Hi, I'd like us to make a portable CNC flame cutting machine for small steel fabricators. They now cut shapes by hand or send them out. They run the machine themselves and pay for every repair, so wearing parts should be standard or cheap, and changed with hand tools. It needs to cut an area of 1.2 by 2 m in mild steel from 6 to 50 mm thick, with the plate lying on the same table as the machine. Shapes should be within 0.5 mm. Between cuts it should travel at 50 mm/s, with 1 kg of hose load at the torch. It may be bolted to the table with M8 T-bolts.

Two people carry it: 85 kg at most in total, no single lift over 45 kg, and it has to fit a van with 2.8 m of floor. Plates come in by crane, so when parked it should leave two thirds of the cut width free. On the aisle side it may stick out up to 2.2 m beyond the cut area. Expect slag, dust and radiant heat. Power is a 230 V socket, 180 W at most. Customers bring oxygen at 7 bar and propane at 1 bar on hoses with M16 x 1.5 nuts, left-hand for fuel. The stop button must halt all motion and shut off all gas, and a leaking joint must never fill a box with electrics in it.

We'll sell about 300 a year at a middle price, so cost matters, but not at the expense of repairs. We're a sheet-metal and machining shop. There's no money for moulds or casting patterns, and our zinc bath takes nothing longer than a metre.

**Design reasoning**

**What the brief asks of the structure**

The hard case is the torch at the far side of a 1.2 m wide area, on a machine that two people carry. Slag, heat and the crane all come from the plate side. I measure across from the track's middle and up from the table.

**Decisions**

1. **One track and a beam that slides through the carriage.** A gantry would droop less, but a second track like the first adds 36.7 kg and takes the machine from 74 to 111 kg. A fixed arm with a torch trolley would always hang over the plate. The sliding beam draws back into the aisle. Its nozzle reaches from 361 to 1,561 mm.

2. **The overturning moment sets the track.** Beam, head, torch and 1 kg of hose load weigh about 15.5 kg, with their centre 0.98 m out at full reach: 15.5 × 9.81 × 0.98 ≈ 150 N m. Over rails 225 mm apart that is a couple of 670 N. Half the moving weight is only 190 N a rail, so the aisle rail is pulled up with 480 N, and rollers held down by weight would lift off. I use supported 16 mm round rails with open ball bush blocks, which hold both ways. Four of the six blocks stand evenly round the beam's guide frame. If they share everything evenly, each sees about 430 N down or 240 N up, against a rating of 774 N. An open bush carries less upward, perhaps half its rating, 387 N. But the wheels run near the last pair of blocks, which takes up to 98/112 of the load if frame and base twist: 420 N up. The shares and the maker's upward rating must be worked out before release, or stronger blocks fitted.

3. **A wide, flat bed, bolted down.** The bed is 330 mm wide and 24 mm high, an aluminium extrusion with T-slots for the M8 bolts. Loose, it would tip at full reach: about 125 N m against 97 N m about its edge. The bolts are therefore compulsory.

4. **An extruded beam with steel running edges.** The beam is 50 × 50 mm and 1,750 mm long, so its tail stays outside the housing even at full reach. Hardened 8 mm rods are rolled into its front edges and run in four V-grooved wheels, 270 mm apart. Two wheels stand on eccentric bushes, turned from above to take up play. A 2.5 mm steel tube would be nearly twice as stiff, but would need the rod grooves, rack ledge and screw ports added piece by piece. The price is droop. With EI of about 1.95 × 10¹⁰ N mm², 60 N at the head gives 3.0 mm, the beam's own weight 1.2 mm and the slope at the wheels 0.9 mm: about 5 mm.

5. **Racks and geared steppers for both long axes.** Belts would stretch over 2 m and lie open to slag. Each axis has a 1.2 N m stepper, a 5:1 planetary reducer and a pinion of 20 teeth, module 1.
   - Force: half the holding torque gives 0.6 × 5 × 0.9 / 0.010 = 270 N.
   - Need: the track moves 38.7 kg. At 0.5 m/s² that takes 19 N; with 80 N allowed for seals, friction and trailing hoses, about 100 N. The beam is lighter.
   - Speed: 50 mm/s is 240 rpm at the motor. A full step is 0.063 mm.
   - Teeth: at the 480 N peak the reducer gives 4.8 N m of its 6 N m. The beam pinion meets its rack over only 11 mm: 480 / (11 × 1 × 0.32) ≈ 136 MPa, low even for the rack's unhardened C45.
   - Warmth: screwed fast, the steel beam rack would bow the aluminium beam as the shop warms, by about 2 × 10⁻⁶ per mm for 10 K: 2 × 10⁻⁶ × 1,400² / 2 ≈ 2 mm sideways at full reach. One screw near its middle therefore holds it fast, and disc springs of about 40 N under the other 11 heads let the rest slide. The rack is fitted dry; 2.5 N m on the fast screw gives 2.5 / (0.2 × 0.004) ≈ 3,100 N, so friction holds 0.15 × (3,100 + 11 × 40) ≈ 530 N. That covers the rated 270 N, but the 480 N peak only barely, on a guessed friction; a pin beside that screw must be added. Each of the others is tightened until its spring is flat, then turned back an eighth, and thread lock keeps it there. The rack's far end creeps 812 × 11 × 10⁻⁶ × 10 ≈ 0.09 mm, for which the holes leave 0.25 mm. Friction on both faces still pulls with 6 × 2 × 0.15 × 40 = 72 N, against 2 × 10⁻⁶ × 1.95 × 10¹⁰ / 37.5 ≈ 1,040 N if screwed fast, so about 0.14 mm of bow is left from the rack.

6. **A 100 mm lifter that is to hold without power.** The nozzle tip moves from 25 mm below the table's surface to 75 mm above it, which covers a 50 mm plate with room to lift clear. A 24 V gear motor drives teeth in a 20 mm bar with 1.5 × 0.9 / 0.009 = 150 N, against 28 N of torch, bar, rod and hose. A 12 mm rod, 40 mm behind the bar, stops the torch from swinging and carries a rubber buffer for each end of travel. I trust the friction of the 189:1 gear to hold the torch, which is to be tested; if it slips, the motor needs a brake.

7. **Gas joints in the open air.** Oxygen and fuel enter on a plate that stands 62 mm off the beam's tail on posts. Unbroken hoses run through the beam to a brass manifold at the head. All hoses are blue for oxygen and orange for propane, as in ISO 3821. The older Chinese code has red for oxygen; elsewhere red means fuel, and a mix-up can start a fire. Preheat oxygen, cutting oxygen and fuel each have a solenoid valve, closed at rest, and a flashback arrestor. The stop button drops one relay that feeds drives and valves alike.

8. **Heat and dust stop outside the housing.** A separate 2 mm steel shield stands 20 mm off the plate-side panel and reaches down past the ball bushes. Felt wipers close the beam's openings; filter mats cover the vents.

9. **Bought parts where the owner will need spares.** Rails, blocks, wheel bearings, motors, reducers, drivers, controller, supply, valves and torch are bought. One plugged cable runs from the carriage to the beam's tail, with a clip at each end; the leads continue inside the beam.

**Making, at 300 a year**

- Bed and beam: extruded 6063-T6. The dies save milling shoulders, nut slots and screw ports along the full length. Whether there is money for them, as there is none for moulds, is still to be asked.
- Track rack: five C45 lengths of 499.3 mm, which fit the zinc bath and are replaced singly. The beam rack is one piece of 1,561 mm, too long for the bath, and is kept oiled.
- Base, frame, motor and head plates: laser-cut 6061-T6, with only seats and holes machined.
- Panels, cover, tray and shield: laser-cut DC01, with straight bends where needed.
- Lifter housing, arm and torch clamp: milled 6061-T6, as nothing may be cast.
- Wheels: 100Cr6, turned, hardened and ground. Bushes, axles and lift bar: turned C45.
- Gas pieces: brass, degreased for oxygen.

**Assembly and service**

1. Slide the racks into the bed and tighten them against their shoulder; add rails and end plates.
2. Slide on the blocks and fit the stop sleeves, 2.5 mm beyond each end of travel.
3. Lower the base plate with frame, supply and track drive onto the blocks; fit wheels, panels and shield.
4. Feed in the beam with its head and torch built up, then fit its last stop screw and its tail.
5. Set the eccentrics, then mesh the beam drive by its slotted plate.
6. Fit the tray, wire it and close the cover. Test for leaks and cut a square.

For transport, take off the stops at one end and slide the carriage off with its beam.

**Check against the brief**

- Cut area 1.2 × 2 m: met; travels are 1,200 and 2,000 mm.
- Plate of 6 to 50 mm: met for height; the cut with the no. 2 nozzle is to be tested. The shield hangs 28 mm above the table, so thicker plates must stop short of it, 169 mm from the cut area.
- Within 0.5 mm: to be tested. At full reach the droop tilts the torch by about 0.005 rad; with the nozzle some 145 mm below the beam's middle, that alone would draw the cut in by 0.7 mm. The controller therefore stretches the beam's scale by 0.7 / 1,200 ≈ 0.06%, and the beam's stops stand 1.5 mm beyond each end of its travel, which leaves 0.8 mm to spare at the far end. The stretch doesn't fit everywhere: the top of a 50 mm plate lies only 105 mm below the beam's middle, and halfway the tilt is only 0.0016 rad. There the cut needs 0.17 mm halfway and 0.5 mm at full reach, but gets 0.35 and 0.7, so up to 0.2 mm is left. With 0.08 mm of tooth play and 0.14 mm of bow in the warm beam that makes about 0.4 mm, before play in reducer and guides, and only if the running rods slide in their grooves as the beam warms. Full-width cuts must show what error remains; narrower shapes are to be tested too. Along the track, the aluminium bed outgrows a steel plate by 2,000 × 11 × 10⁻⁶ × 10 ≈ 0.22 mm for 10 K, so the track's scale must be reset as the shop warms.
- 50 mm/s with 1 kg: met by calculation, 100 N of 270 N.
- Mass: met, 74.3 kg, though my first estimate was 65. The lifts are 36.7 kg (track) and 37.7 kg (carriage with beam).
- Van: met, 2,514 mm over the end screws.
- Parked: met; the hose loop covers about 0.3 m of the 1.2 m.
- Aisle: met, 1.92 m with the head cable. The customer's hoses must turn within the other 0.28 m.
- 180 W: met; 5.1 A × 24 V = 122 W, about 145 W at the socket.
- Stop and gas: met for leaks by the open joints. Not yet met for the stop: only one relay cuts the power, and its contacts can weld; a second must be put in series. Gas flow is to be tested.
- Repairs: met for racks, complete wheels, motors, valves and electrics, which unscrew with hand tools. Not yet met for bearings and bushes, which are pressed in and need a vice or press. An M8 draw bolt must come with the machine, but isn't in the model yet, with sleeves and a washer with two flats that goes in edgeways behind the lift bushes. The guide bush, the tightest, sits with about 50 MPa and needs 50 × π × 14 × 15 × 0.15 ≈ 4.9 kN; 10 N m on the bolt gives 10 / (0.2 × 0.008) ≈ 6.2 kN. Missed for the running rods, which are rolled into the beam. A beam with new rods rolled in is sold as one spare, its price to be checked, to which the owner moves the screwed-on head, rack and tail; the buyer has yet to say whether that will do.
- Slag, dust and heat: to be tested in long cuts.
- Customer's hoses and bolts: met, with M16 x 1.5 unions, left-handed for fuel, and slots for M8.
- Price: not costed. Before release it must be, and our own racks, pinions, wheels and lift bar, which aren't standard, must prove cheap.

Weak spots, all still open:

- The 5 mm droop changes the nozzle's height across the stroke. There is no height sensor, so the operator corrects it with the lift buttons. One must be fitted, unless the buyer agrees to that.
- Without encoders, lost steps go unnoticed until the next homing. I must ask whether encoders are wanted.
- The steel rack on one side still rubs on the aluminium beam and bows it a little as the shop warms, by my sum about 0.14 mm. The steel running rods lie on the same side. If the rolled lips grip them fast, they pull with about 1,500 N, 17 mm from the beam's axis, for 10 K: 1,500 × 17 / (1.95 × 10¹⁰) × 1,400² / 2 ≈ 1.3 mm more, which would miss the 0.5 mm. Cuts at full reach in a cold and a warm shop must show how much bow is left; if the lips grip, they must be rolled looser.

design.py (build123d, millimetres) builds the pieces and their assembly, and ends with product, the parts list, where each made piece names the folder of its shop programs. Its other words: bodies: what moves as one, the first standing still; joins: how the copies of a body hold; joints: a tree, each at 0 in the pose drawn; couples: gears, screws, belts and cables; cables: drawn only; order: each copy with the way it comes from, and how far; show: about six seconds of the product at work; stands: false if it is held, hung or bolted down; mounted: what a wall, door or bench holds; yearly: how many are made in a year; spec: the ratings, loads, sizes and flows of such a product; drives: what moves each axis; tools: tool points with their payload. Part 1 of 3:

FILE: design.py
"""Portable cantilever CNC flame cutting machine: a carriage on a flat track, a beam through the carriage, a torch on a lifter."""
import math
from functools import cache
from math import acos, cos, degrees, pi, radians, sin, sqrt, tan

from build123d import *


# Teeth of all three racks and pinions, 20 degree involute
MODULE, PRESSURE_ANGLE, BACKLASH = 1, 20, 0.08
PITCH = pi * MODULE
DRIVE_TEETH, LIFT_TEETH = 20, 18

# Metric screws: pitch, clearance hole, ISO 4762 head and key, counterbore
THREAD_PITCH = {3: 0.5, 4: 0.7, 5: 0.8, 6: 1, 8: 1.25, 10: 1, 12: 1, 16: 1.5}
CLEAR = {3: 3.4, 4: 4.5, 5: 5.5, 6: 6.6, 16: 16.5}
CAP_HEAD = {3: (5.5, 2.5), 4: (7, 3), 5: (8.5, 4), 6: (10, 5)}
COUNTERBORE = {3: 6.5, 5: 9.5}
LEAD_IN = 0.5

# Track
TRACK_L, TRACK_Y = 2500, 670
BED_W, BED_H, BED_WALL = 330, 24, 3.5
BED_BOX_X, BED_PAD, RAIL_SHOULDER, RACK_SHOULDER = 86, 8, 3, 6  # hollow side boxes; the left rail and the racks lie against shoulders
BED_SLOT_X, SLOT_THROAT, SLOT_W, SLOT_H = 154, 8.5, 14.5, 7  # ISO 299 size 8, in which the head of an M8 T-bolt can't turn
RAIL_X, RAIL_PITCH, RAIL_HOLES = 112.5, 150, 17
RAIL_D, RAIL_AXIS, RAIL_BASE, RAIL_FLANGE, RAIL_SPAN = 16, 25, 40, 5, 30  # SBR16
BLOCK_W, BLOCK_H, BLOCK_TOP, BLOCK_HOLES = 45, 33, 20, (32, 30)  # SBR16UU
BLOCK_YS = (30, 258, 370)  # four blocks stand evenly round the guide frame and share the beam's moment
RACK_X, RACK_SEAT = -43, 36
RACK_W, RACK_H, RACK_BACK, RACK_TEETH, RACK_COUNT, RACK_SINK = 20, 15, 9, 159, 5, 5.5
RACK_L = RACK_TEETH * PITCH - 0.2  # each length ends in half a gap; a short mating rack laid over a joint sets its pitch
RACK_LINE = RACK_W - RACK_BACK - MODULE
END_PLATE_T, STOP_H = 2, 12
HOME_X, HOME_FLAG_Y = 43, 1650  # track and beam both find home at the far end of their travel

# Carriage
CASE_W, CASE_L, CASE_BOTTOM, CASE_KNEE, CASE_TOP, SLOPE = 340, 440, 60, 216, 321, 21.5
COVER_T, PANEL_T, BEND_R = 1.5, 2, 2
PANEL_BOTTOM, SHIELD_BOTTOM, SHIELD_L, SHIELD_GAP = 48, 28, 455, 20
SHIELD_SCREWS = [(35, 60), (235, 60), (420, 60), (35, 176), (235, 246), (420, 246)]
COVER_SCREW_XS, TAB_X, TAB_S, REAR_TAB = (-140, 0, 140), 138, 268, (156, 290)
PANEL_SCREW_YS = (20, 150, 280, 425)
BASE_W, BASE_L, BASE_T, BASE_SINK = CASE_W - 2 * PANEL_T, CASE_L - 2 * COVER_T, 10, 5.2
BASE_Z = BED_H + RAIL_AXIS + BLOCK_TOP
DECK_Z = BASE_Z + BASE_T
BEZEL, BEZEL_S, BEZEL_HOLES = (298, 202, 14), 120, (276, 180)
CONTROLLER_CASE = (260, 166, 62)
SCREEN, SCREEN_AT = (116, 87), (-53, 16)
STRIP_S, STRIP_PITCH = 254, 49
SUPPLY_AT, SUPPLY_HOLES, HOME_SWITCH_Y = (-5, 110), (150, 50), 182
EARTH_X, EARTH_YS = -148, (164, 180, 196, 212)  # a screw for each wire: supply, left panel, inlet, cover
STRAP, STRAP_SPAN = (18, 150), 134
INLET_AT, INLET_SPAN, SOCKET_AT, PANEL_EARTH, COVER_EARTH = (215, 125), 40, (412, 100), (180, 200), (-130, 307)
CLIP_AT, CLIP_REACH, CLIP_T, HEAD_CABLE_D = (380, 95), 11, 1.2, 6
AIR_INLET, AIR_OUTLET, MAT_T = (95, 140), (0, 275), 5
OPENING_GAP, WIPER, WIPER_SQUEEZE = 2, (104, 80, 5), 0.3  # no finger enters beside the beam, and felt keeps the dust out
TRAY_W, TRAY_L, TRAY_Y, TRAY_LIP, TRAY_SCREW_XS, POST_Y, POST_D = 320, 160, 352, 14, (-64, 45), 416, 12
DRIVER_XS, DRIVER_Y, DRIVER_SPAN, TRAY_GROMMET = (-120, -20), -11, 112, (-125, 62)
BOARD, BOARD_X, BOARD_HOLES, BOARD_LIFT, HEADER_H = (96, 140, 1.6), 106, (86, 130), 10, 10
BOARD_PLUGS = {"J1": (-40, -48), "J3": (-40, -30), "J4": (-40, 18), "J6": (-40, 43), "J2": (-22, -62), "J5": (18, -62)}

# Drives of track and beam
NEMA_SIDE, NEMA_HOLES, NEMA_PILOT, MOTOR_L = 56.4, 47.14, 38.1, 56  # NEMA 23
REDUCER_SIDE, REDUCER_L, REDUCER_RATIO, OUTPUT_D, OUTPUT_L, KEY_W = 57, 53, 5, 10, 32, 3
PINION_SEAT, PINION_HUB_D, PINION_HUB_L, PINION_FACE, KEYWAY_TO = 7, 17, 11, 16, 6.4  # DIN 6885 keyway
MOTOR_PLATE, MOTOR_PLATE_HOLES, MOTOR_WINDOW, MESH_SLOT = (104, 72, 6), (86, 40), (66, 62), 9.5
TRACK_DRIVE = (RACK_X + RACK_LINE + DRIVE_TEETH * MODULE / 2, TRACK_Y - 138.5 * PITCH)

# Beam
BEAM_L, BEAM_SIDE, BEAM_END, BEAM_Y, BEAM_Z = 1750, 50, 630, 375, 155  # the tail never enters the housing
BEAM_WALL, BEAM_FRONT_WALL, BEAM_PORTS, BEAM_PORT_L = 2.5, 6, [(y, z) for y in (-8, 18) for z in (-18, 18)], 20
ROD_D, ROD_Y, ROD_Z = 8, -19, 24
BEAM_RACK_END, BEAM_RACK_Z, BEAM_RACK_W, BEAM_RACK_H, BEAM_RACK_BACK, BEAM_RACK_TEETH = -161, -8, 25, 12, 5, 497
BEAM_RACK_L = BEAM_RACK_TEETH * PITCH
BEAM_RACK_X = BEAM_RACK_END - BEAM_RACK_L / 2
BEAM_RACK_LINE = BEAM_RACK_H - BEAM_RACK_BACK - MODULE
BEAM_RACK_SCREWS = [*[BEAM_RACK_L / 2 - 24 - 145 * k for k in range(11)], 12 - BEAM_RACK_L / 2]
LEDGE = (2.5, 4)  # the rack's back lies against it
# One screw near its middle holds the beam rack fast; disc springs under the others let it slide as the beam warms
BEAM_RACK_SPRING, BEAM_RACK_SLIDING = (4.2, 8, 0.3), BEAM_RACK_SCREWS[:5] + BEAM_RACK_SCREWS[6:]
BEAM_DRIVE = (BEAM_END + BEAM_RACK_END - 129 * PITCH, BEAM_RACK_Z - BEAM_RACK_LINE - DRIVE_TEETH * MODULE / 2)
GROMMETS, HOSE_SLOT_X, HOSE_SLOT = [(-62, 5), (-30, 5)], -92, (76, 24)  # the hoses leave by the rear wall

# Tail: the unions stand on posts, so that every gas joint is in the open air
TAIL_T, TAIL_POST_L, TAIL_GROOVE, TAIL_WINDOW = 10, 60, (17.2, 4), (38, 24)
TAIL_OUTLINE = [(-32, -25), (36, -25), (36, 36), (14, 46), (-10, 46), (-32, 20)]
TAIL_Y, TAIL_INLETS, TAIL_SOCKET, TAIL_CLIP_Z = 2, [(-16, 0), (20, 0)], (2, 34), 20  # oxygen, fuel
UNION_D, UNION_L, UNION_COLLAR, UNION_FLATS = 16, 25, (22, 7), 17  # M16 x 1.5 welding hose unions
BARB_D, BARB_L, GAS_BORE, HOSE_D, CRIMP_D, FERRULE_L = 7, 20, 4, 13, 12.4, 22  # 6 mm hose

# Beam guide
FRAME_W, FRAME_H, FRAME_T, FRAME_Y = 312, 2 * (BEAM_Z - DECK_Z), 12, 314
FRAME_SCREW_XS, FRAME_DOWEL_XS, DOWEL_SLOT = (-110, -40, 15, 110), (-75, 147), (9, 5.02, 8.5)
BEAM_SWITCH_X, BEAM_STOP_X, BEAM_STOP_Z, BEAM_STOP_L, LOW_HEAD = -94, -78, 10, 25, (10, 4)  # DIN 7984 M6 heads
WHEEL_X, WHEEL_Z, WHEEL_D, WHEEL_W, WHEEL_VEE_R, WHEEL_ROOT, WHEEL_LIP_D = 135, 48.6, 46, 21, 19, 0.6, 26  # the eccentrics set each vee 0.06 tight on its rod
BEARING_D, BEARING_BORE, BEARING_W, CIRCLIP_GROOVE = 30, 10, 14, (31.4, 1.3)  # 3200-2RS, DIN 472
BUSH_D, BUSH_SPIGOT, BUSH_NOSE, BUSH_FLATS, ECCENTRIC = 22, (16, 11), (15, 4), (19, 12), 1
BUSH_L = BEAM_Y + ROD_Y - BEARING_W / 2 - FRAME_Y - FRAME_T / 2
AXLE_HEAD, AXLE_FLATS, AXLE_SHANK, AXLE_L, AXLE_THREAD = (15, 6), 12, 53, 70, 8
TRAY_Z = DECK_Z + FRAME_H

# Head, from the middle of the beam's end
HEAD_T = 10
HEAD_OUTLINE = [(-25, -25), (27, -25), (43, -4), (43, 40), (-10, 76), (-69, 76), (-69, 25), (-45, 25), (-25, 5)]
LIFT_MOTOR = (-35, 50)
GEARBOX_D, GEARBOX_L, CAN_L, GEARBOX_BOSS, GEARBOX_PCD, LIFT_SHAFT = 36, 44, 50, 22, 28, 8
TUBE_D, TUBE_BORE, TUBE_L, TUBE_SCREWS, TUBE_EXIT, CAP_T, CAP_SPIGOT = 45, 36.2, 112, (10, 34, 108), 100, 3, 7
LIFT_HUB_D, LIFT_HUB_L, LIFT_FACE, LIFT_SEAT, LIFT_SCREW, SHAFT_FLAT = 15, 15, 12, 5, 9, 3
JOURNAL_D, JOURNAL_L, PINION_BUSH_L = 12, 9.5, 8  # the pinion's outer end runs in the housing
BAR_D, BAR_BELOW, BAR_ABOVE, BAR_GAPS = 20, 147, 123, range(-25, 13)
GUIDE_D, GUIDE_OFFSET, BUFFER, STOP_WASHER = 12, 40, (20, 12), (18, 1.6)  # a rod behind the bar keeps the torch from swinging and carries both stops
BAR_OFFSET = BAR_D / 2 - MODULE + LIFT_TEETH * MODULE / 2
HOUSING_W, HOUSING_FRONT, HOUSING_BACK, HOUSING_H, HOUSING_NECK, HOUSING_TOP, HOUSING_BORE = 32, 23, 51, 50, 30, 63, 23
HOUSING_SCREWS, HOUSING_DOWELS, HOUSING_POCKET = [(19, -19), (19, 19)], [(-11, -14), (-11, 16)], (22, 24)
LIFT_BUSH_L, SMALL_BORE, GREASE_Z = 15, 14, -4
BUFFER_RECESS_W = 25  # the lower buffer enters a recess under the housing and has room to bulge there
HOLDER_Z, HOLDER_H, HOLDER_D, ARM_W, EAR_W, SLIT = -113, 28, 32, 22, 18, 1.5
TORCH_OFFSET, TORCH_D, CLAMP_D, CLAMP_BORE, SLEEVE_FLANGE, SLEEVE_SLIT, NOZZLE_TIP = 82, 28, 44, 32, (38, 3), 3, -87
LAP_SCREWS, HOLDER_PINCH, CLAMP_PINCH = (-35.5, -47.5), 21.5, -28.5
TORCH_HEAD_D, TORCH_TOP, KNOB_Z, LEVER_Z = 36, 82, 50, 74
TORCH_WAY_R, TORCH_INLET_R, TORCH_INLET_ZS = 9.5, 13, (111, 96, 126)  # staggered, so that a spanner turns each nut

# Gas lines, from the front: preheat oxygen, cutting oxygen, fuel. Each is a nipple, a valve, an arrestor and a hose
LINE_YS, LINE_Z, NIPPLE_LS, VALVE_SIDE, VALVE_L, ARRESTOR_L = (24, 52, 80), 17, (30, 54, 8), 24, 38, 46
MANIFOLD, MANIFOLD_Y = (26, 90, 32), 49
MANIFOLD_SCREW_YS, MANIFOLD_SCREW_SPAN, CROSS_BORE = (10, 37), 21, 5
LINE_D, LINE_L, PORT_D, PORT_L = 16, 10, 10, 8  # M16 x 1.5 studs carry the lines; the inlet unions have M10 x 1
CONE_D, CONE_PITCH, CONE_L, CONE_SEAT, UNION_HEX_L = 12, 1.25, 10, 2.5, 6  # M12 x 1.25 hose unions, left-handed for fuel
NUT_FLATS, NUT_GRIP, NIPPLE_COLLAR, NIPPLE_NECK = 15, 8.5, 3, 6

# Grease nipple DIN 71412 B; its head leans outward, so that a gun passes the torch
GREASE_NIPPLE_D = 6  # thread, major diameter
GREASE_NIPPLE_DEEP = 5.5  # length of the thread
GREASE_NIPPLE_AF = 9  # hexagon, across flats
GREASE_NIPPLE_BODY = 8  # height of the hexagon
GREASE_NIPPLE_ANGLE = 45  # the head's lean from the thread's axis
GREASE_NIPPLE_Z = 4.5  # height at which the head's axis leaves the thread's
GREASE_NIPPLE_OUT = 5.0  # along the head's axis to its foot
GREASE_NIPPLE_HEAD = 6.5  # diameter of the head's bead, which the coupler grips

# Play and interference on the diameter
BUSH_PLAY, AXLE_PLAY, BAR_PLAY, GUIDE_PLAY, SLEEVE_PLAY, CAP_PLAY = 0.03, 0.02, 0.05, 0.04, 0.1, 0.1
BEARING_PRESS, DOWEL_PRESS, LIFT_BUSH_PRESS = 0.015, 0.03, 0.05  # the bearing seat is N7, with a lip and a circlip

TRACK_RANGE, BEAM_RANGE, LIFT_RANGE = (-530, 1470), (-295, 905), (-30, 70)
# The frame's stop has a 7 mm head, which leaves 1.5 mm beyond each end of travel; the controller's stretched scale uses 0.7 of it at the far end
BEAM_STOP_XS = [BEAM_STOP_X + side * LOW_HEAD[0] - BEAM_END - travel for side, travel in zip((1, -1), BEAM_RANGE)]
GUIDE_LOW, GUIDE_HIGH = HOLDER_Z - HOLDER_H / 2, HOUSING_H / 2 - LIFT_RANGE[0] + BUFFER[1]
BUFFER_RECESS_Z = HOLDER_Z + HOLDER_H / 2 + LIFT_RANGE[1] + BUFFER[1]

# Turns that point a piece's z axis each way
UP, DOWN = Rot(0, 0, 0), Rot(180, 0, 0)
RIGHT, FRONT = Plane.YZ.location, Plane.XZ.location
LEFT, BACK = RIGHT * Rot(0, 180, 0), FRONT * Rot(0, 180, 0)
ON, UNDER = (Align.CENTER, Align.CENTER, Align.MIN), (Align.CENTER, Align.CENTER, Align.MAX)


def corners(dx, dy, at=(0, 0)):
    return [(at[0] + i * dx / 2, at[1] + j * dy / 2) for i in (-1, 1) for j in (-1, 1)]


def polar(r, angle):
    return r * cos(radians(angle)), r * sin(radians(angle))


RAIL_YS = [RAIL_PITCH * (k - RAIL_HOLES // 2) for k in range(RAIL_HOLES)]
RAIL_POINTS = [(i * RAIL_X + j * RAIL_SPAN / 2, y) for i in (-1, 1) for j in (-1, 1) for y in RAIL_YS]
STOP_POINTS = corners(2 * RAIL_X + RAIL_SPAN, 2 * RAIL_YS[-1])
RACK_YS = [TRACK_Y + (k - RACK_COUNT // 2) * RACK_TEETH * PITCH for k in range(RACK_COUNT)]
RACK_SCREWS = [RAIL_PITCH * (k - 1.5) for k in range(4)]
BED_PORTS = [(-RAIL_X, 7), (RAIL_X, 7)]
BLOCK_POINTS = [(i * RAIL_X, y) for i in (-1, 1) for y in BLOCK_YS]
BLOCK_SCREWS = [p for at in BLOCK_POINTS for p in corners(*BLOCK_HOLES, at)]
NEMA_POINTS = corners(NEMA_HOLES, NEMA_HOLES)
GEARBOX_POINTS = [polar(GEARBOX_PCD / 2, 45 + 90 * k) for k in range(4)]
EARTH_POINTS = [(EARTH_X, y) for y in EARTH_YS]
MANIFOLD_SCREWS = [(y, LINE_Z + j * MANIFOLD_SCREW_SPAN / 2) for y in MANIFOLD_SCREW_YS for j in (-1, 1)]
STRAP_POINTS = corners(SUPPLY_HOLES[0], STRAP_SPAN, SUPPLY_AT)
DRIVER_POINTS = [(x, DRIVER_Y + j * DRIVER_SPAN / 2) for x in DRIVER_XS for j in (-1, 1)]
BOARD_POINTS = [(BOARD_HOLES[0] * i / 2, BOARD_HOLES[1] * j / 2) for i in (-1, 1) for j in (-1, 0, 1)]
TRAY_POINTS = [(x, y - TRAY_Y) for x in TRAY_SCREW_XS for y in (FRAME_Y, POST_Y)]
STRIP_XS = [STRIP_PITCH * k for k in range(-2, 3)]
HOSE_ANGLES = (330, 210, 90)  # preheat oxygen, cutting oxygen, fuel
FACE = Plane((0, 0, CASE_KNEE), (1, 0, 0), (0, -sin(radians(SLOPE)), cos(radians(SLOPE))))


# Features

def holes(points, way, d, depth):
    """Holes from points on a face that looks that way."""
    with Locations(*[Pos(p) * way for p in points]):
        Cylinder(d / 2, depth, align=UNDER, mode=Mode.SUBTRACT)


def lead_in(points, way, d, size=LEAD_IN):
    with Locations(*[Pos(p) * way for p in points]):
        Cone(d / 2, d / 2 + size, size, align=UNDER, mode=Mode.SUBTRACT)


def seats(points, way, d, depth):
    """Reamed or bored holes with a lead-in."""
    holes(points, way, d, depth)
    lead_in(points, way, d)


def blind_threads(points, way, d, depth):
    holes(points, way, d, depth)
    holes(points, way, round(d - THREAD_PITCH[d], 1), depth + 3 * THREAD_PITCH[d])


def counterbores(points, way, d, depth, sink):
    holes(points, way, CLEAR[d], depth)
    holes(points, way, COUNTERBORE[d], sink)


def disc(d, z0, z1, mode=Mode.ADD):
    with Locations((0, 0, z0)):
        Cylinder(d / 2, z1 - z0, align=ON, mode=mode)


def block(dx, dy, z0, z1, at=(0, 0), mode=Mode.ADD):
    with Locations((*at, z0)):
        Box(dx, dy, z1 - z0, align=ON, mode=mode)


def hexagon(flats, z):
    with BuildSketch(Plane.XY.offset(z)) as sketch:
        RegularPolygon(flats / 2, 6, major_radius=False)
    return sketch.sketch


def half_section(points):
    """The half section (radius, z) of a turned piece."""
    with BuildSketch(Plane.XZ) as sketch:
        Polygon(*points, align=None)
    return sketch.sketch


def gear_outline(teeth, z):
    pitch_r = MODULE * teeth / 2
    base_r, tip_r, root_r = pitch_r * cos(radians(PRESSURE_ANGLE)), pitch_r + MODULE, pitch_r - 1.25 * MODULE
    involute = lambda r: tan(acos(base_r / r)) - acos(base_r / r)
    half = lambda r: degrees((PITCH / 2 - BACKLASH) / (2 * pitch_r) + involute(pitch_r) - involute(r))
    radii = [base_r + (tip_r - base_r) * k / 4 for k in range(5)]
    with BuildSketch(Plane.XY.offset(z)) as sketch:
        with BuildLine():
            for k in range(teeth):
                a, b = 360 * k / teeth, 360 * (k + 1) / teeth
                Line(polar(root_r, a - half(base_r)), polar(base_r, a - half(base_r)))
                Spline(*[polar(r, a - half(r)) for r in radii])
                ThreePointArc(polar(tip_r, a - half(tip_r)), polar(tip_r, a), polar(tip_r, a + half(tip_r)))
                Spline(*[polar(r, a + half(r)) for r in radii[::-1]])
                Line(polar(base_r, a + half(base_r)), polar(root_r, a + half(base_r)))
                ThreePointArc(polar(root_r, a + half(base_r)), polar(root_r, (a + b) / 2), polar(root_r, b - half(base_r)))
        make_face()
    return sketch.sketch


def tooth_gap(middle, line):
    """Corners (along, across) of one gap of a rack whose pitch line lies at line."""
    flank = tan(radians(PRESSURE_ANGLE))
    return [(middle + side * (PITCH / 4 + rise * flank), line + rise) for side, rise in ((-1, MODULE), (-1, -1.25 * MODULE), (1, -1.25 * MODULE), (1, MODULE))]


def rack_outline(plane, teeth, length, back, line):
    edge = [p for k in range(teeth + 1) for p in tooth_gap((k - teeth / 2) * PITCH, line)][2:-2]
    root = edge[0][1]
    with BuildSketch(plane) as sketch:
        Polygon((-length / 2, -back), (length / 2, -back), (length / 2, root), *edge[::-1], (-length / 2, root), align=None)
    return sketch.sketch


def case_outline(inset, bottom, back=CASE_L):
    """The housing from the side, (y, z), so far inside the cover's skin."""
    knee = CASE_KNEE + inset * (tan(radians(SLOPE)) - 1 / cos(radians(SLOPE)))
    top = CASE_TOP - inset
    return [(inset, bottom), (back - inset, bottom), (back - inset, top), (inset + (top - knee) / tan(radians(SLOPE)), top), (inset, knee)]


def beam_opening(gap):
    """The beam from its end, (y, z), with its rods, rack, ledge and screw heads, and a gap all round."""
    front, rack_back, (head_d, head_h) = -BEAM_SIDE / 2, BEAM_RACK_Z + BEAM_RACK_BACK, LOW_HEAD
    rack_front = front - BEAM_RACK_W
    with BuildSketch(Plane.YZ) as sketch:
        with Locations((BEAM_Y, BEAM_Z)):
            for y0, y1, z0, z1 in ((front, -front, front, -front), (rack_front, 0, rack_back - BEAM_RACK_H, rack_back), (rack_front - 2.2 - BEAM_RACK_SPRING[2], 0, BEAM_RACK_Z - BEAM_RACK_SPRING[1] / 2, BEAM_RACK_Z + BEAM_RACK_SPRING[1] / 2),
                                   (front - LEDGE[0], 0, rack_back, rack_back + LEDGE[1]), (front - head_h, 0, BEAM_STOP_Z - head_d / 2, BEAM_STOP_Z + head_d / 2)):
                with Locations(((y0 + y1) / 2, (z0 + z1) / 2)):
                    RectangleRounded(y1 - y0 + 2 * gap, z1 - z0 + 2 * gap, 1)
            with Locations((ROD_Y, -ROD_Z), (ROD_Y, ROD_Z)):
                Circle(ROD_D / 2 + gap)
    return sketch.sketch


def flange_section(plane, reach):
    """A flange of panel sheet: the outer faces of panel and flange lie on the plane's axes."""
    outer = BEND_R + PANEL_T
    with BuildSketch(plane) as sketch:
        with BuildLine():
            Polyline((outer, 0), (reach, 0), (reach, PANEL_T), (outer, PANEL_T))
            CenterArc((outer, outer), BEND_R, 180, 90)
            Line((PANEL_T, outer), (0, outer))
            CenterArc((outer, outer), outer, 180, 90)
        make_face()
    return sketch.sketch


def barb_profile(z):
    """Four barbs for 6 mm hose, from z upward."""
    r = BARB_D / 2
    return [(r, z), (r, z + 3), (r - 0.5, z + 4), *[p for k in range(1, 5) for p in ((r, z + 4 * k + 1), (r - 0.5, z + 4 * k + 4))]]


def cone_union(z):
    """The male end of a hose union, with its face at z."""
    disc(CONE_D, z - CONE_L, z)
    lead_in([(0, 0, z)], UP, GAS_BORE, CONE_SEAT)


# Track

def make_track_bed():
    under, box_in, box_out = BED_H - BED_WALL, BED_BOX_X + BED_WALL, BED_SLOT_X - SLOT_W / 2 - BED_WALL
    with BuildPart() as bed:
        with BuildSketch(Plane.XZ):
            with Locations((0, BED_H / 2)):
                RectangleRounded(BED_W, BED_H, 1.5)
            RectangleRounded(2 * BED_BOX_X, 2 * under, 3, mode=Mode.SUBTRACT)
            for side in (-1, 1):
                with Locations((side * (box_in + box_out) / 2, BED_H / 2)):
                    Rectangle(box_out - box_in, BED_H - 2 * BED_WALL, mode=Mode.SUBTRACT)
                with Locations(*[(side * RAIL_X + j * (RAIL_SPAN / 2 + 2), BED_H - BED_PAD / 2) for j in (-1, 1)]):
                    Rectangle(14, BED_PAD)  # pads for the rail screws
                with Locations((side * BED_SLOT_X, 0)):
                    Rectangle(SLOT_THROAT, 2 * BED_WALL + 1, mode=Mode.SUBTRACT)
                    with Locations((0, BED_WALL + SLOT_H / 2)):
                        RectangleRounded(SLOT_W, SLOT_H, 0.5, mode=Mode.SUBTRACT)
                    with Locations((0, under - 3.25)):
                        RectangleRounded(SLOT_W, 6.5, 1, mode=Mode.SUBTRACT)
                with Locations((side * RAIL_X, 6)):
                    RectangleRounded(11, 12, 1)  # screw ports
                with Locations((side * RAIL_X, 10)):
                    Rectangle(2.5, 6, mode=Mode.SUBTRACT)
            with Locations(*BED_PORTS):
                Circle(2.1, mode=Mode.SUBTRACT)
            with Locations((HOME_X, under)):
                RectangleRounded(10, 6, 1)  # rib for the home flag
            with Locations((RAIL_BASE / 2 - RAIL_X, BED_H)):
                Rectangle(BED_WALL, RAIL_SHOULDER, align=Align.MIN)
            with Locations((RACK_X - RACK_BACK - BED_WALL, BED_H)):
                Rectangle(BED_WALL, RACK_SEAT + RACK_SHOULDER - BED_H, align=Align.MIN)
            with Locations((RACK_X, (BED_H + RACK_SEAT) / 2)):
                Rectangle(2 * RACK_BACK, RACK_SEAT - BED_H)  # rack seat, slotted for DIN 557 M5 nuts
                with Locations((RACK_BACK, 0)):
                    Rectangle(2, RACK_SEAT - BED_H, mode=Mode.SUBTRACT)  # room under the teeth
                Rectangle(CLEAR[5], RACK_SEAT - BED_H, mode=Mode.SUBTRACT)
                with Locations((0, -BED_WALL / 2)):
                    Rectangle(8.6, RACK_SEAT - BED_H - BED_WALL, mode=Mode.SUBTRACT)
        extrude(amount=TRACK_L / 2, both=True)
        holes([(x, y, BED_H) for x, y in RAIL_POINTS], UP, 5, BED_PAD)
        holes([(HOME_X, HOME_FLAG_Y - TRACK_Y, BED_H)], UP, 6, BED_H)
        for end, way in ((-1, FRONT), (1, BACK)):
            holes([(x, end * TRACK_L / 2, z) for x, z in BED_PORTS], way, 5, 12)
    return bed.part


def make_track_end_plate():
    with BuildPart() as plate:
        with BuildSketch():
            with Locations((0, BED_H / 2)):
                RectangleRounded(BED_W, BED_H - 1, 2)
            with Locations(*BED_PORTS):
                Circle(3, mode=Mode.SUBTRACT)
            with Locations((-BED_SLOT_X, 0), (BED_SLOT_X, 0)):
                RectangleRounded(SLOT_W + 0.5, 22, 1, mode=Mode.SUBTRACT)  # the T-bolts slide in here
        extrude(amount=END_PLATE_T)
    return plate.part


def make_track_rack():
    with BuildPart() as rack:
        extrude(rack_outline(Plane.XY, RACK_TEETH, RACK_L, RACK_BACK, RACK_LINE), RACK_H)
        counterbores([(x, 0, RACK_H) for x in RACK_SCREWS], UP, 5, RACK_H, RACK_SINK)
    return rack.part


def make_guide_rail():
    side = [(RAIL_BASE / 2, 0), (RAIL_BASE / 2, RAIL_FLANGE), (9.25, RAIL_FLANGE), (4, 18), (4, 20)]
    with BuildPart() as rail:
        with BuildSketch(Plane.XZ):
            Polygon(*side, *[(-x, z) for x, z in side[::-1]], align=None)
            with Locations((0, RAIL_AXIS)):
                Circle(RAIL_D / 2)
        extrude(amount=TRACK_L / 2, both=True)
        holes([(j * RAIL_SPAN / 2, y, RAIL_FLANGE) for j in (-1, 1) for y in RAIL_YS], UP, CLEAR[5], RAIL_FLANGE)
    return rail.part


def make_slider_block():
    with BuildPart() as slider:
        with BuildSketch(Plane.XZ):
            with Locations((0, BLOCK_TOP - BLOCK_H / 2)):
                RectangleRounded(BLOCK_W, BLOCK_H, 1)
            Circle(RAIL_D / 2 + 0.02, mode=Mode.SUBTRACT)
            Polygon((0, 0), polar(25, 230), polar(25, 310), align=None, mode=Mode.SUBTRACT)
        extrude(amount=BLOCK_W / 2, both=True)
        for end, way in ((-1, FRONT), (1, BACK)):
            holes([(0, end * BLOCK_W / 2, 0)], way, 28, 3)  # wipers lie back from the ends
        holes([(x, y, BLOCK_TOP) for x, y in corners(*BLOCK_HOLES)], UP, 5, 12)
    return slider.part


# Carriage

def make_base_plate():
    top = lambda points: [(x, y, BASE_T) for x, y in points]
    with BuildPart() as base:
        with BuildSketch():
            with Locations((0, CASE_L / 2)):
                RectangleRounded(BASE_W, BASE_L, 2)
            with Locations(TRACK_DRIVE):
                RectangleRounded(*MOTOR_WINDOW, 5, mode=Mode.SUBTRACT)
            with Locations(*corners(*MOTOR_PLATE_HOLES, TRACK_DRIVE)):
                SlotOverall(MESH_SLOT, CLEAR[5], mode=Mode.SUBTRACT)
        extrude(amount=BASE_T)
        counterbores(top(BLOCK_SCREWS), UP, 5, BASE_T, BASE_SINK)
        holes(top((x, FRAME_Y) for x in FRAME_SCREW_XS), UP, CLEAR[6], BASE_T)
        seats(top((x, FRAME_Y) for x in FRAME_DOWEL_XS), UP, 5 - DOWEL_PRESS, BASE_T)
        holes(top(corners(*SUPPLY_HOLES, SUPPLY_AT)), UP, COUNTERBORE[5], BASE_SINK)  # room for the heads under the supply
        holes(top((x, POST_Y) for x in TRAY_SCREW_XS), UP, CLEAR[4], BASE_T)
        holes(top(EARTH_POINTS + STRAP_POINTS), UP, 4, BASE_T)
        holes(top([(HOME_X, HOME_SWITCH_Y)]), UP, 12, BASE_T)
        for side, way in ((-1, LEFT), (1, RIGHT)):
            blind_threads([(side * BASE_W / 2, y, BASE_T / 2) for y in PANEL_SCREW_YS], way, 4, 10)
        for y, way in ((COVER_T, FRONT), (CASE_L - COVER_T, BACK)):
            blind_threads([(x, y, BASE_T / 2) for x in COVER_SCREW_XS], way, 4, 10)
    return base.part


def make_guide_frame():
    rear = lambda points: [(x, FRAME_T / 2, z) for x, z in points]
    with BuildPart() as frame:
        with BuildSketch(Plane.XZ):
            Rectangle(FRAME_W, FRAME_H)
            with Locations(BEAM_DRIVE):
                RectangleRounded(*MOTOR_WINDOW[::-1], 5, mode=Mode.SUBTRACT)
            with Locations((-25, 0)):
                RectangleRounded(70, 90, 10, mode=Mode.SUBTRACT)  # lightening window
        extrude(amount=FRAME_T / 2, both=True)
        seats(rear(corners(2 * WHEEL_X, 2 * WHEEL_Z)), BACK, BUSH_SPIGOT[0], FRAME_T)
        holes(rear(corners(*MOTOR_PLATE_HOLES, BEAM_DRIVE)), BACK, 5, FRAME_T)
        holes(rear([(BEAM_SWITCH_X, BEAM_STOP_Z)]), BACK, 12, FRAME_T)
        holes(rear([(BEAM_STOP_X, BEAM_STOP_Z)]), BACK, 4, FRAME_T)
        blind_threads([(x, 0, -FRAME_H / 2) for x in FRAME_SCREW_XS], DOWN, 6, 12)
        seats([(FRAME_DOWEL_XS[0], 0, -FRAME_H / 2)], DOWN, *DOWEL_SLOT[1:])
        with BuildSketch(Plane.XY.offset(-FRAME_H / 2)):
            with Locations((FRAME_DOWEL_XS[1], 0)):
                SlotOverall(*DOWEL_SLOT[:2])  # the second dowel only squares the frame
        extrude(amount=DOWEL_SLOT[2], mode=Mode.SUBTRACT)
        blind_threads([(x, 0, FRAME_H / 2) for x in TRAY_SCREW_XS], UP, 4, 10)
    return frame.part


def make_track_motor_plate():
    t = MOTOR_PLATE[2]
    with BuildPart() as plate:
        with BuildSketch():
            RectangleRounded(*MOTOR_PLATE[:2], 5)
        extrude(amount=t)
        seats([(0, 0, 0)], DOWN, NEMA_PILOT + 0.1, t)
        holes([(x, y, 0) for x, y in NEMA_POINTS], DOWN, CLEAR[5], t)
        holes([(x, y, 0) for x, y in corners(*MOTOR_PLATE_HOLES)], DOWN, 5, t)
    return plate.part


def make_beam_motor_plate():
    t = MOTOR_PLATE[2]
    with BuildPart() as plate:
        with BuildSketch():
            RectangleRounded(*MOTOR_PLATE[1::-1], 5)
            with Locations(*corners(*MOTOR_PLATE_HOLES[::-1])):
                SlotOverall(MESH_SLOT, CLEAR[5], mode=Mode.SUBTRACT)
        extrude(amount=t)
        seats([(0, 0, 0)], DOWN, NEMA_PILOT + 0.1, t)
        holes([(x, y, 0) for x, y in NEMA_POINTS], DOWN, CLEAR[5], t)
    return plate.part


def make_drive_pinion():
    length = PINION_HUB_L + PINION_FACE
    with BuildPart() as pinion:
        disc(PINION_HUB_D, 0, PINION_HUB_L)
        extrude(gear_outline(DRIVE_TEETH, PINION_HUB_L), PINION_FACE, dir=(0, 0, 1))
        seats([(0, 0, 0)], DOWN, OUTPUT_D, length)
        block(KEYWAY_TO, KEY_W, 0, length, (KEYWAY_TO / 2, 0), Mode.SUBTRACT)
        holes([(0, PINION_HUB_D / 2, PINION_HUB_L / 2)], BACK, 3, PINION_HUB_D / 2)
    return pinion.part


def make_guide_wheel():
    r, w, seat, (groove_d, groove_w) = WHEEL_D / 2, WHEEL_W / 2, BEARING_W / 2, CIRCLIP_GROOVE
    vee = r - WHEEL_VEE_R
    with BuildPart() as wheel:
        revolve(half_section([(0, -w), (r - LEAD_IN, -w), (r, LEAD_IN - w), (r, -vee), (WHEEL_VEE_R + WHEEL_ROOT, -WHEEL_ROOT), (WHEEL_VEE_R + WHEEL_ROOT, WHEEL_ROOT),
                              (r, vee), (r, w - LEAD_IN), (r - LEAD_IN, w), (0, w)]), Axis.Z)
        holes([(0, 0, w)], UP, WHEEL_LIP_D, WHEEL_W)
        seats([(0, 0, w)], UP, BEARING_D - BEARING_PRESS, w + seat)
        disc(groove_d, seat, seat + groove_w, Mode.SUBTRACT)
    return wheel.part


def wheel_bush(offset):
    """Stands a wheel off the frame; its bore lies offset from its spigot. The eccentric ones are uppermost, and are turned by their hexagon from above."""
    (spigot_d, spigot_l), (nose_d, nose_l), (flats, flats_l) = BUSH_SPIGOT, BUSH_NOSE, BUSH_FLATS
    r, shoulder = (spigot_d - BUSH_PLAY) / 2, BUSH_L - nose_l
    plain = shoulder - flats_l if offset else shoulder
    with BuildPart() as bush:
        revolve(half_section([(0, -spigot_l), (r - LEAD_IN, -spigot_l), (r, LEAD_IN - spigot_l), (r, 0), (BUSH_D / 2, 0), (BUSH_D / 2, plain), (0, plain)]), Axis.Z)
        if offset:
            extrude(hexagon(flats, plain), flats_l)
        with Locations((offset, 0)):
            disc(nose_d, shoulder, BUSH_L)
        seats([(offset, 0, BUSH_L)], UP, BEARING_BORE, BUSH_L + spigot_l)
    return bush.part


def make_wheel_bush():
    return wheel_bush(0)


def make_eccentric_bush():
    return wheel_bush(ECCENTRIC)


def make_wheel_axle():
    (head_d, head_h), r, t = AXLE_HEAD, (BEARING_BORE - AXLE_PLAY) / 2, AXLE_THREAD / 2
    with BuildPart() as axle:
        revolve(half_section([(0, -head_h), (head_d / 2, -head_h), (head_d / 2, 0), (r, 0), (r, AXLE_SHANK - 1), (t, AXLE_SHANK),
                              (t, AXLE_L - 1), (t - 1, AXLE_L), (0, AXLE_L)]), Axis.Z)
        for side in (-1, 1):
            block(head_d, 4, -head_h, -1.5, (0, side * (AXLE_FLATS / 2 + 2)), Mode.SUBTRACT)  # spanner flats
    return axle.part


def make_cover():
    with BuildPart() as cover:
        with BuildSketch(Plane.YZ):
            for inset, radius, bottom, mode in ((0, BEND_R + COVER_T, CASE_BOTTOM, Mode.ADD), (COVER_T, BEND_R, 0, Mode.SUBTRACT)):
                with BuildSketch(mode=mode) as side:
                    Polygon(*case_outline(inset, bottom), align=None)
                    fillet(side.vertices().sort_by(Axis.Y)[2:], radius)
        extrude(amount=CASE_W / 2, both=True)
        with BuildSketch(FACE):
            with Locations((0, BEZEL_S)):
                RectangleRounded(CONTROLLER_CASE[0] + 3, CONTROLLER_CASE[1] + 3, 6)
            with Locations(*corners(*BEZEL_HOLES, (0, BEZEL_S))):
                Circle(5.4 / 2)
            with Locations((-TAB_X, TAB_S), (TAB_X, TAB_S)):
                Circle(2.75)
            for x, d in zip(STRIP_XS, (22.2, 22.2, 6.4, None, 16.2)):
                with Locations((x, STRIP_S)):
                    Circle(d / 2) if d else Rectangle(22, 19.2)
        extrude(amount=-COVER_T, mode=Mode.SUBTRACT)
        holes([(x, 0, BASE_Z + BASE_T / 2) for x in COVER_SCREW_XS], FRONT, 5.5, CASE_L)
        holes([(side * REAR_TAB[0], CASE_L, REAR_TAB[1]) for side in (-1, 1)], BACK, 5.5, COVER_T)
        holes([(COVER_EARTH[0], CASE_L, COVER_EARTH[1])], BACK, CLEAR[4], COVER_T)  # earth stud, masked from the paint
        with BuildSketch(Plane.XZ.offset(-CASE_L)):
            with Locations(AIR_OUTLET):
                with GridLocations(16, 0, 15, 1):
                    SlotOverall(44, 4, rotation=90)  # air outlet
        extrude(amount=COVER_T, mode=Mode.SUBTRACT)
    return cover.part


def side_panel(inward):
    """The outer face lies on x = 0; three flanges, bent inward, carry the cover."""
    set_back, across = BEND_R + PANEL_T, Vector(inward, 0, 0)
    flanges = [(Vector(0, COVER_T, 135), Vector(0, 1, 0), 60, 18),
               (FACE.from_local_coords((0, TAB_S - 6, -COVER_T)), -FACE.z_dir, 30, CASE_W / 2 - TAB_X + 9),
               (Vector(0, CASE_L - COVER_T, REAR_TAB[1]), Vector(0, -1, 0), 36, CASE_W / 2 - REAR_TAB[0] + 9)]
    with BuildPart() as panel:
        with BuildSketch(Plane.YZ) as side:
            Polygon(*case_outline(COVER_T + 0.3, PANEL_BOTTOM), align=None)
            fillet(side.vertices(), 3)
            with Locations(*SHIELD_SCREWS if inward < 0 else [SOCKET_AT]):
                Circle(7.1 / 2 if inward < 0 else 6.1, mode=Mode.SUBTRACT)
            with Locations(*[(y, BASE_Z + BASE_T / 2) for y in PANEL_SCREW_YS]):
                Circle(2.5, mode=Mode.SUBTRACT)
            if inward > 0:
                with Locations(INLET_AT):
                    RectangleRounded(27.5, 32, 1, mode=Mode.SUBTRACT)  # IEC 60320 C14 inlet
                    with GridLocations(INLET_SPAN, 0, 2, 1):
                        Circle(2.1, mode=Mode.SUBTRACT)
                with Locations(PANEL_EARTH):
                    Circle(CLEAR[4] / 2, mode=Mode.SUBTRACT)  # earth stud, masked from the paint
                with Locations(CLIP_AT):
                    Circle(2.7, mode=Mode.SUBTRACT)
                with Locations(AIR_INLET):
                    with GridLocations(14, 0, 8, 1):
                        SlotOverall(50, 4, rotation=90, mode=Mode.SUBTRACT)  # air inlet
        extrude(amount=inward * PANEL_T)
        extrude(beam_opening(OPENING_GAP), inward * PANEL_T, mode=Mode.SUBTRACT)
        for middle, into, length, reach in flanges:
            plane = Plane(middle, across, across.cross(into))
            with Locations(plane):
                Box(4 * PANEL_T, 2 * set_back, length, mode=Mode.SUBTRACT)
                with Locations((0, 0, -length / 2 - 1), (0, 0, length / 2 + 1)):
                    Box(4 * PANEL_T, 2 * (set_back + PANEL_T), 2, mode=Mode.SUBTRACT)  # bend reliefs
            extrude(flange_section(plane.offset(-length / 2), reach), length, dir=plane.z_dir)
        holes([FACE.from_local_coords((inward * (CASE_W / 2 - TAB_X), TAB_S, 0))], Rot(SLOPE, 0, 0), 5.4, 5)
        holes([(inward * (CASE_W / 2 - REAR_TAB[0]), CASE_L, REAR_TAB[1])], BACK, 5.4, 5)
    return panel.part


def make_right_panel():
    return side_panel(-1)


def make_left_panel():
    return side_panel(1)


def make_heat_shield():
    with BuildPart() as shield:
        with BuildSketch(Plane.YZ) as side:
            Polygon(*case_outline(4, SHIELD_BOTTOM, SHIELD_L), align=None)
            fillet(side.vertices(), 3)
            with Locations(*SHIELD_SCREWS):
                Circle(2.5, mode=Mode.SUBTRACT)
        extrude(amount=PANEL_T)
        extrude(beam_opening(OPENING_GAP), PANEL_T, mode=Mode.SUBTRACT)
    return shield.part


def make_wiper():
    with BuildPart() as wiper:
        with BuildSketch(Plane.YZ):
            with Locations((BEAM_Y - BEAM_RACK_W / 2, BEAM_Z)):
                RectangleRounded(*WIPER[:2], 5)
        extrude(amount=WIPER[2])
        extrude(beam_opening(-WIPER_SQUEEZE), WIPER[2], mode=Mode.SUBTRACT)
    return wiper.part


def make_tray():
    with BuildPart() as tray:
        with BuildSketch():
            Rectangle(TRAY_W, TRAY_L - 2 * (BEND_R + PANEL_T))
            for points, d in ((TRAY_POINTS, 5), (DRIVER_POINTS, 5.4), ([TRAY_GROMMET], 12), ([(BOARD_X + x, y) for x, y in BOARD_POINTS], 4.2)):
                with Locations(*points):
                    Circle(d / 2, mode=Mode.SUBTRACT)
        extrude(amount=PANEL_T)
        for side in (-1, 1):
            plane = Plane((-side * TRAY_W / 2, side * TRAY_L / 2, 0), (0, 0, 1), (side, 0, 0))
            extrude(flange_section(plane, TRAY_LIP), TRAY_W, dir=plane.z_dir)
    return tray.part


def make_supply_strap():
    """Screwed under the supply, so that it is fixed and taken out from above."""
    with BuildPart() as strap:
        with BuildSketch():
            RectangleRounded(*STRAP, 3)
            for span in (SUPPLY_HOLES[1], STRAP_SPAN):
                with GridLocations(0, span, 1, 2):
                    Circle(2.4, mode=Mode.SUBTRACT)
        extrude(amount=PANEL_T)
    return strap.part


def make_tray_post():
    with BuildPart() as post:
        disc(POST_D, 0, FRAME_H)
        chamfer(post.edges().filter_by(GeomType.CIRCLE), LEAD_IN)
        blind_threads([(0, 0, 0)], DOWN, 4, 10)
        blind_threads([(0, 0, FRAME_H)], UP, 4, 10)
    return post.part


def make_relay_board():
    with BuildPart() as board:
        block(*BOARD[:2], 0, BOARD[2])
        holes([(x, y, 0) for x, y in BOARD_POINTS], DOWN, 3.2, BOARD[2])
    return board.part


# Beam

def make_beam():
    inside = BEAM_SIDE / 2 - BEAM_WALL
    with BuildPart() as beam:
        with BuildSketch(Plane.YZ):
            RectangleRounded(BEAM_SIDE, BEAM_SIDE, 1)
            with BuildSketch(mode=Mode.SUBTRACT) as duct:
                half = [(inside, 13.5), (13.5, 13.5), (13.5, inside), (-3.5, inside), (-3.5, 13.5), (-12.5, 13.5), (-12.5, 17.5), (BEAM_FRONT_WALL - BEAM_SIDE / 2, 17.5)]
                Polygon(*half, *[(y, -z) for y, z in half[::-1]], align=None)
                fillet(duct.vertices(), 1)
            with Locations(*BEAM_PORTS):
                Circle(2.1, mode=Mode.SUBTRACT)
            with Locations(*[(y, 0.85 * z) for y, z in BEAM_PORTS]):
                Rectangle(2.4, 5, mode=Mode.SUBTRACT)
            with Locations((ROD_Y, -ROD_Z), (ROD_Y, ROD_Z)):
                Circle(ROD_D / 2, mode=Mode.SUBTRACT)  # as rolled shut on the rods
            with Locations((-BEAM_SIDE / 2 - LEDGE[0], BEAM_RACK_Z + BEAM_RACK_BACK)):
                Rectangle(*LEDGE, align=Align.MIN)
        extrude(amount=-BEAM_L)
        holes([(BEAM_RACK_X + x, -BEAM_SIDE / 2, BEAM_RACK_Z) for x in BEAM_RACK_SCREWS], FRONT, 4, BEAM_FRONT_WALL)
        holes([(x, -BEAM_SIDE / 2, BEAM_STOP_Z) for x in BEAM_STOP_XS], FRONT, 6, BEAM_FRONT_WALL)
        holes([(x, y, BEAM_SIDE / 2) for x, y in GROMMETS], UP, 12, BEAM_WALL)
        with BuildSketch(Plane.XZ.offset(-BEAM_SIDE / 2)):
            with Locations((HOSE_SLOT_X, 0)):
                SlotOverall(*HOSE_SLOT)
        extrude(amount=BEAM_WALL, mode=Mode.SUBTRACT)
        for x, way in ((0, RIGHT), (-BEAM_L, LEFT)):
            holes([(x, y, z) for y, z in BEAM_PORTS], way, 5, BEAM_PORT_L)
    return beam.part


def make_running_rod():
    with BuildPart() as rod:
        disc(ROD_D, 0, BEAM_L - 1)
        chamfer(rod.edges().filter_by(GeomType.CIRCLE), LEAD_IN)
    return rod.part


def make_beam_rack():
    with BuildPart() as rack:
        extrude(rack_outline(Plane.XY, BEAM_RACK_TEETH, BEAM_RACK_L, BEAM_RACK_BACK, BEAM_RACK_LINE), BEAM_RACK_W)
        holes([(x, 0, 0) for x in BEAM_RACK_SCREWS], DOWN, CLEAR[4], BEAM_RACK_W)
    return rack.part


def make_tail_cover():
    """Keeps the rods from creeping out of their grooves."""
    with BuildPart() as cover:
        with BuildSketch(Plane.YZ):
            RectangleRounded(BEAM_SIDE, 2 * ROD_Z + ROD_D, 2)
            with Locations((TAIL_Y, 0)):
                RectangleRounded(*TAIL_WINDOW, 6, mode=Mode.SUBTRACT)
            with Locations(*BEAM_PORTS):
                Circle(CLEAR[5] / 2, mode=Mode.SUBTRACT)
        extrude(amount=PANEL_T)
    return cover.part


def make_tail_plate():
    inner = lambda points: [(0, y, z) for y, z in points]
    with BuildPart() as plate:
        with BuildSketch(Plane.YZ) as outline:
            Polygon(*TAIL_OUTLINE, align=None)
            fillet(outline.vertices(), 4)
        extrude(amount=-TAIL_T)
        holes(inner(BEAM_PORTS), RIGHT, CLEAR[5], TAIL_T)
        Box(2 * TAIL_GROOVE[1], 2 * BEAM_SIDE, TAIL_GROOVE[0], mode=Mode.SUBTRACT)  # holds the inlets by their flats while a hose nut is tightened
        holes(inner(TAIL_INLETS), RIGHT, CLEAR[UNION_D], TAIL_T)
        holes(inner([TAIL_SOCKET]), RIGHT, 12, TAIL_T)
        blind_threads([(-TAIL_T / 2, TAIL_OUTLINE[1][0], TAIL_CLIP_Z)], BACK, 4, 10)
    return plate.part


def make_gas_inlet():
    """Bulkhead union with a cone seat outside and a barb inside; it is crimped to its hose before it is fitted. The fuel's thread is left-handed."""
    (collar_d, collar_l), r, bore = UNION_COLLAR, UNION_D / 2, GAS_BORE / 2
    with BuildPart() as inlet:
        revolve(half_section([(bore, 3 - UNION_L), (bore + 3, -UNION_L), (r - 1, -UNION_L), (r, 1 - UNION_L), (r, -3), (r - 1.15, -3), (r - 1.15, 0),
                              (collar_d / 2, 0), (collar_d / 2, collar_l), *barb_profile(collar_l), (bore, collar_l + BARB_L)]), Axis.Z)
        for side in (-1, 1):
            block(collar_d, 4, 0, collar_l, (0, side * (UNION_FLATS / 2 + 2)), Mode.SUBTRACT)  # spanner flats
    return inlet.part


# Head

def make_head_plate():
    face = lambda points, at=(0, 0): [(HEAD_T, at[0] + y, at[1] + z) for y, z in points]
    bar = (LIFT_MOTOR[0] - BAR_OFFSET, LIFT_MOTOR[1])
    with BuildPart() as plate:
        with BuildSketch(Plane.YZ) as outline:
            Polygon(*HEAD_OUTLINE, align=None)
            fillet(outline.vertices(), 4)
        extrude(amount=HEAD_T)
        counterbores(face(BEAM_PORTS), RIGHT, 5, HEAD_T, BASE_SINK)
        counterbores(face(GEARBOX_POINTS, LIFT_MOTOR), RIGHT, 3, HEAD_T, 3.5)
        holes(face([LIFT_MOTOR]), RIGHT, LIFT_HUB_D + 2, HEAD_T)
        seats([(0, *LIFT_MOTOR)], LEFT, GEARBOX_BOSS + 0.1, 3)
        holes(face(HOUSING_SCREWS, bar), RIGHT, 5, HEAD_T)
        seats(face(HOUSING_DOWELS, bar), RIGHT, 3 - DOWEL_PRESS, HEAD_T)
        holes(face(MANIFOLD_SCREWS), RIGHT, 5, HEAD_T)
    return plate.part


def make_lifter_housing():
    w = HOUSING_W / 2
    with BuildPart() as housing:
        with BuildSketch() as plan:
            with Locations((0, (HOUSING_BACK - HOUSING_FRONT) / 2)):
                Rectangle(HOUSING_W, HOUSING_BACK + HOUSING_FRONT)
            fillet(plan.vertices().group_by(Axis.X)[-1], 9)
        extrude(amount=HOUSING_H / 2, both=True)
        disc(HOUSING_NECK, 0, HOUSING_TOP)
        seats([(0, 0, HOUSING_TOP)], UP, HOUSING_BORE, HOUSING_TOP + HOUSING_H / 2)
        lead_in([(0, 0, -HOUSING_H / 2)], DOWN, HOUSING_BORE)
        with BuildSketch(Plane.XY.offset(BUFFER_RECESS_Z)):
            SlotCenterPoint((0, HOUSING_BACK), (0, GUIDE_OFFSET), BUFFER_RECESS_W)
        extrude(amount=-HOUSING_H / 2, mode=Mode.SUBTRACT)
        seats([(0, GUIDE_OFFSET, BUFFER_RECESS_Z)], DOWN, SMALL_BORE, HOUSING_H)
        holes([(-w, BAR_OFFSET, 0)], LEFT, *HOUSING_POCKET)
        seats([(HOUSING_POCKET[1] - w, BAR_OFFSET, 0)], LEFT, SMALL_BORE, HOUSING_W)
        holes([(-w, y, z) for y, z in HOUSING_SCREWS], LEFT, CLEAR[5], HOUSING_W)
        seats([(-w, y, z) for y, z in HOUSING_DOWELS], LEFT, 3.02, 5.5)
        holes([(0, -HOUSING_FRONT, GREASE_Z)], FRONT, 6, HOUSING_FRONT)
    return housing.part


def make_lift_bar():
    with BuildPart() as bar:
        disc(BAR_D - BAR_PLAY, -BAR_BELOW, BAR_ABOVE)
        chamfer(bar.edges().filter_by(GeomType.CIRCLE), 1)
        with BuildSketch(Plane.ZY):
            for k in BAR_GAPS:
                Polygon(*tooth_gap(k * PITCH, BAR_D / 2 - MODULE), align=None)
        extrude(amount=BAR_D / 2, both=True, mode=Mode.SUBTRACT)
    return bar.part


def make_guide_rod():
    with BuildPart() as rod:
        disc(GUIDE_D - GUIDE_PLAY, GUIDE_LOW, GUIDE_HIGH)
        chamfer(rod.edges().filter_by(GeomType.CIRCLE), LEAD_IN)
        blind_threads([(0, 0, GUIDE_HIGH)], UP, 6, 12)
    return rod.part


def d_bore():
    with BuildSketch() as bore:
        Circle(LIFT_SHAFT / 2 + 0.01)
        split(bisect_by=Plane.YZ.offset(SHAFT_FLAT + 0.01), keep=Keep.BOTTOM)
    return bore.sketch


def make_lift_pinion():
    teeth_end = LIFT_HUB_L + LIFT_FACE
    with BuildPart() as pinion:
        disc(LIFT_HUB_D, 0, LIFT_HUB_L)
        extrude(gear_outline(LIFT_TEETH, LIFT_HUB_L), LIFT_FACE, dir=(0, 0, 1))
        disc(JOURNAL_D - GUIDE_PLAY, teeth_end, teeth_end + JOURNAL_L)
        chamfer(pinion.edges().sort_by(Axis.Z)[-1], LEAD_IN)
        extrude(d_bore(), teeth_end + JOURNAL_L, mode=Mode.SUBTRACT)
        lead_in([(0, 0, 0)], DOWN, 2 * SHAFT_FLAT, LIFT_SHAFT / 2 - SHAFT_FLAT + LEAD_IN)
        holes([(LIFT_HUB_D / 2, 0, LIFT_SCREW)], RIGHT, 3, LIFT_HUB_D / 2)
    return pinion.part

def make_motor_cover():
    with BuildPart() as tube:
        disc(TUBE_D, 0, TUBE_L)
        seats([(0, 0, 0)], DOWN, TUBE_BORE, TUBE_L)
        lead_in([(0, 0, TUBE_L)], UP, TUBE_BORE)
        holes([(TUBE_D / 2, 0, z) for z in TUBE_SCREWS], RIGHT, 4, TUBE_D / 2)
        holes([(-TUBE_D / 2, 0, TUBE_EXIT)], LEFT, 8, TUBE_D / 2)  # way for the motor's lead
    return tube.part


def make_motor_cap():
    r, spigot = TUBE_D / 2, (TUBE_BORE - CAP_PLAY) / 2
    with BuildPart() as cap:
        revolve(half_section([(0, -CAP_SPIGOT), (spigot - LEAD_IN, -CAP_SPIGOT), (spigot, 1 - CAP_SPIGOT), (spigot, 0), (r, 0), (r, CAP_T - 1), (r - 1, CAP_T), (0, CAP_T)]), Axis.Z)
    return cap.part


def make_gas_manifold():
    """Fuel goes straight through; a cross bore shares the oxygen between its two lines."""
    t, front = MANIFOLD[0], MANIFOLD_Y - MANIFOLD[1] / 2
    with BuildPart() as manifold:
        with BuildSketch(Plane.YZ):
            with Locations((MANIFOLD_Y, LINE_Z)):
                RectangleRounded(*MANIFOLD[1:], 3)
        extrude(amount=t)
        blind_threads([(0, y, LINE_Z) for y in LINE_YS[1:]], LEFT, PORT_D, PORT_L + 2)
        blind_threads([(t, y, LINE_Z) for y in LINE_YS], RIGHT, LINE_D, LINE_L + 2)
        holes([(t / 2, front, LINE_Z)], FRONT, CROSS_BORE, LINE_YS[1] - front)
        holes([(t / 2, front, LINE_Z)], FRONT, 6, 9)
        holes([(t, y, z) for y, z in MANIFOLD_SCREWS], RIGHT, CLEAR[5], t)
    return manifold.part


def clamp_outline(d, ear, arm):
    """A ring with an arm, and an ear that ends at that y; inside corners take a 10 mm cutter."""
    with BuildSketch() as outline:
        Circle(d / 2)
        with Locations((0, ear / 2)):
            RectangleRounded(EAR_W, abs(ear), 2)
        Polygon(*arm, align=None)
        fillet([v for v in outline.vertices() if abs(Vector(v).length - d / 2) < 0.01 and abs(v.Y) > 1], 5.5)
    return outline.sketch


def pinch(bore, y, ear):
    """Bore, slit and the hole of an M5 pinch screw across the slit."""
    seats([(0, 0, HOLDER_H / 2)], UP, bore, HOLDER_H)
    block(SLIT, abs(ear), -HOLDER_H, HOLDER_H, (0, ear / 2), Mode.SUBTRACT)
    holes([(EAR_W / 2, y, 0)], RIGHT, 5, EAR_W)
    holes([(EAR_W / 2, y, 0)], RIGHT, CLEAR[5], EAR_W / 2)


def make_holder_arm():
    """One screw between them pinches the bar and the guide rod."""
    w, end, ear = ARM_W / 2, LAP_SCREWS[1] - 6.5, GUIDE_OFFSET + BUFFER[0] / 2
    with BuildPart() as arm:
        extrude(clamp_outline(HOLDER_D, ear, [(-w, 0), (-w, end), (0, end), (0, 0)]), HOLDER_H / 2, both=True)
        pinch(BAR_D, HOLDER_PINCH, ear)
        seats([(0, GUIDE_OFFSET, HOLDER_H / 2)], UP, GUIDE_D, HOLDER_H)
        holes([(0, y, 0) for y in LAP_SCREWS], RIGHT, 5, w)
    return arm.part


def make_torch_clamp():
    w, end, ear = ARM_W / 2, TORCH_OFFSET + LAP_SCREWS[0] + 6.5, CLAMP_PINCH - 7.5
    with BuildPart() as clamp:
        extrude(clamp_outline(CLAMP_D, ear, [(0, 0), (w, 0), (w, end), (0, end)]), HOLDER_H / 2, both=True)
        pinch(CLAMP_BORE, CLAMP_PINCH, ear)
        holes([(w, TORCH_OFFSET + y, 0) for y in LAP_SCREWS], RIGHT, CLEAR[5], w)
    return clamp.part


def make_insulating_sleeve():
    (flange_d, flange_t), r = SLEEVE_FLANGE, (CLAMP_BORE - SLEEVE_PLAY) / 2
    with BuildPart() as sleeve:
        revolve(half_section([(0, -HOLDER_H), (r - LEAD_IN, -HOLDER_H), (r, LEAD_IN - HOLDER_H), (r, 0), (flange_d / 2, 0), (flange_d / 2, flange_t), (0, flange_t)]), Axis.Z)
        seats([(0, 0, flange_t)], UP, TORCH_D + SLEEVE_PLAY, HOLDER_H + flange_t)
        block(SLEEVE_SLIT, flange_d, -HOLDER_H, flange_t, (0, -flange_d / 2), Mode.SUBTRACT)
    return sleeve.part
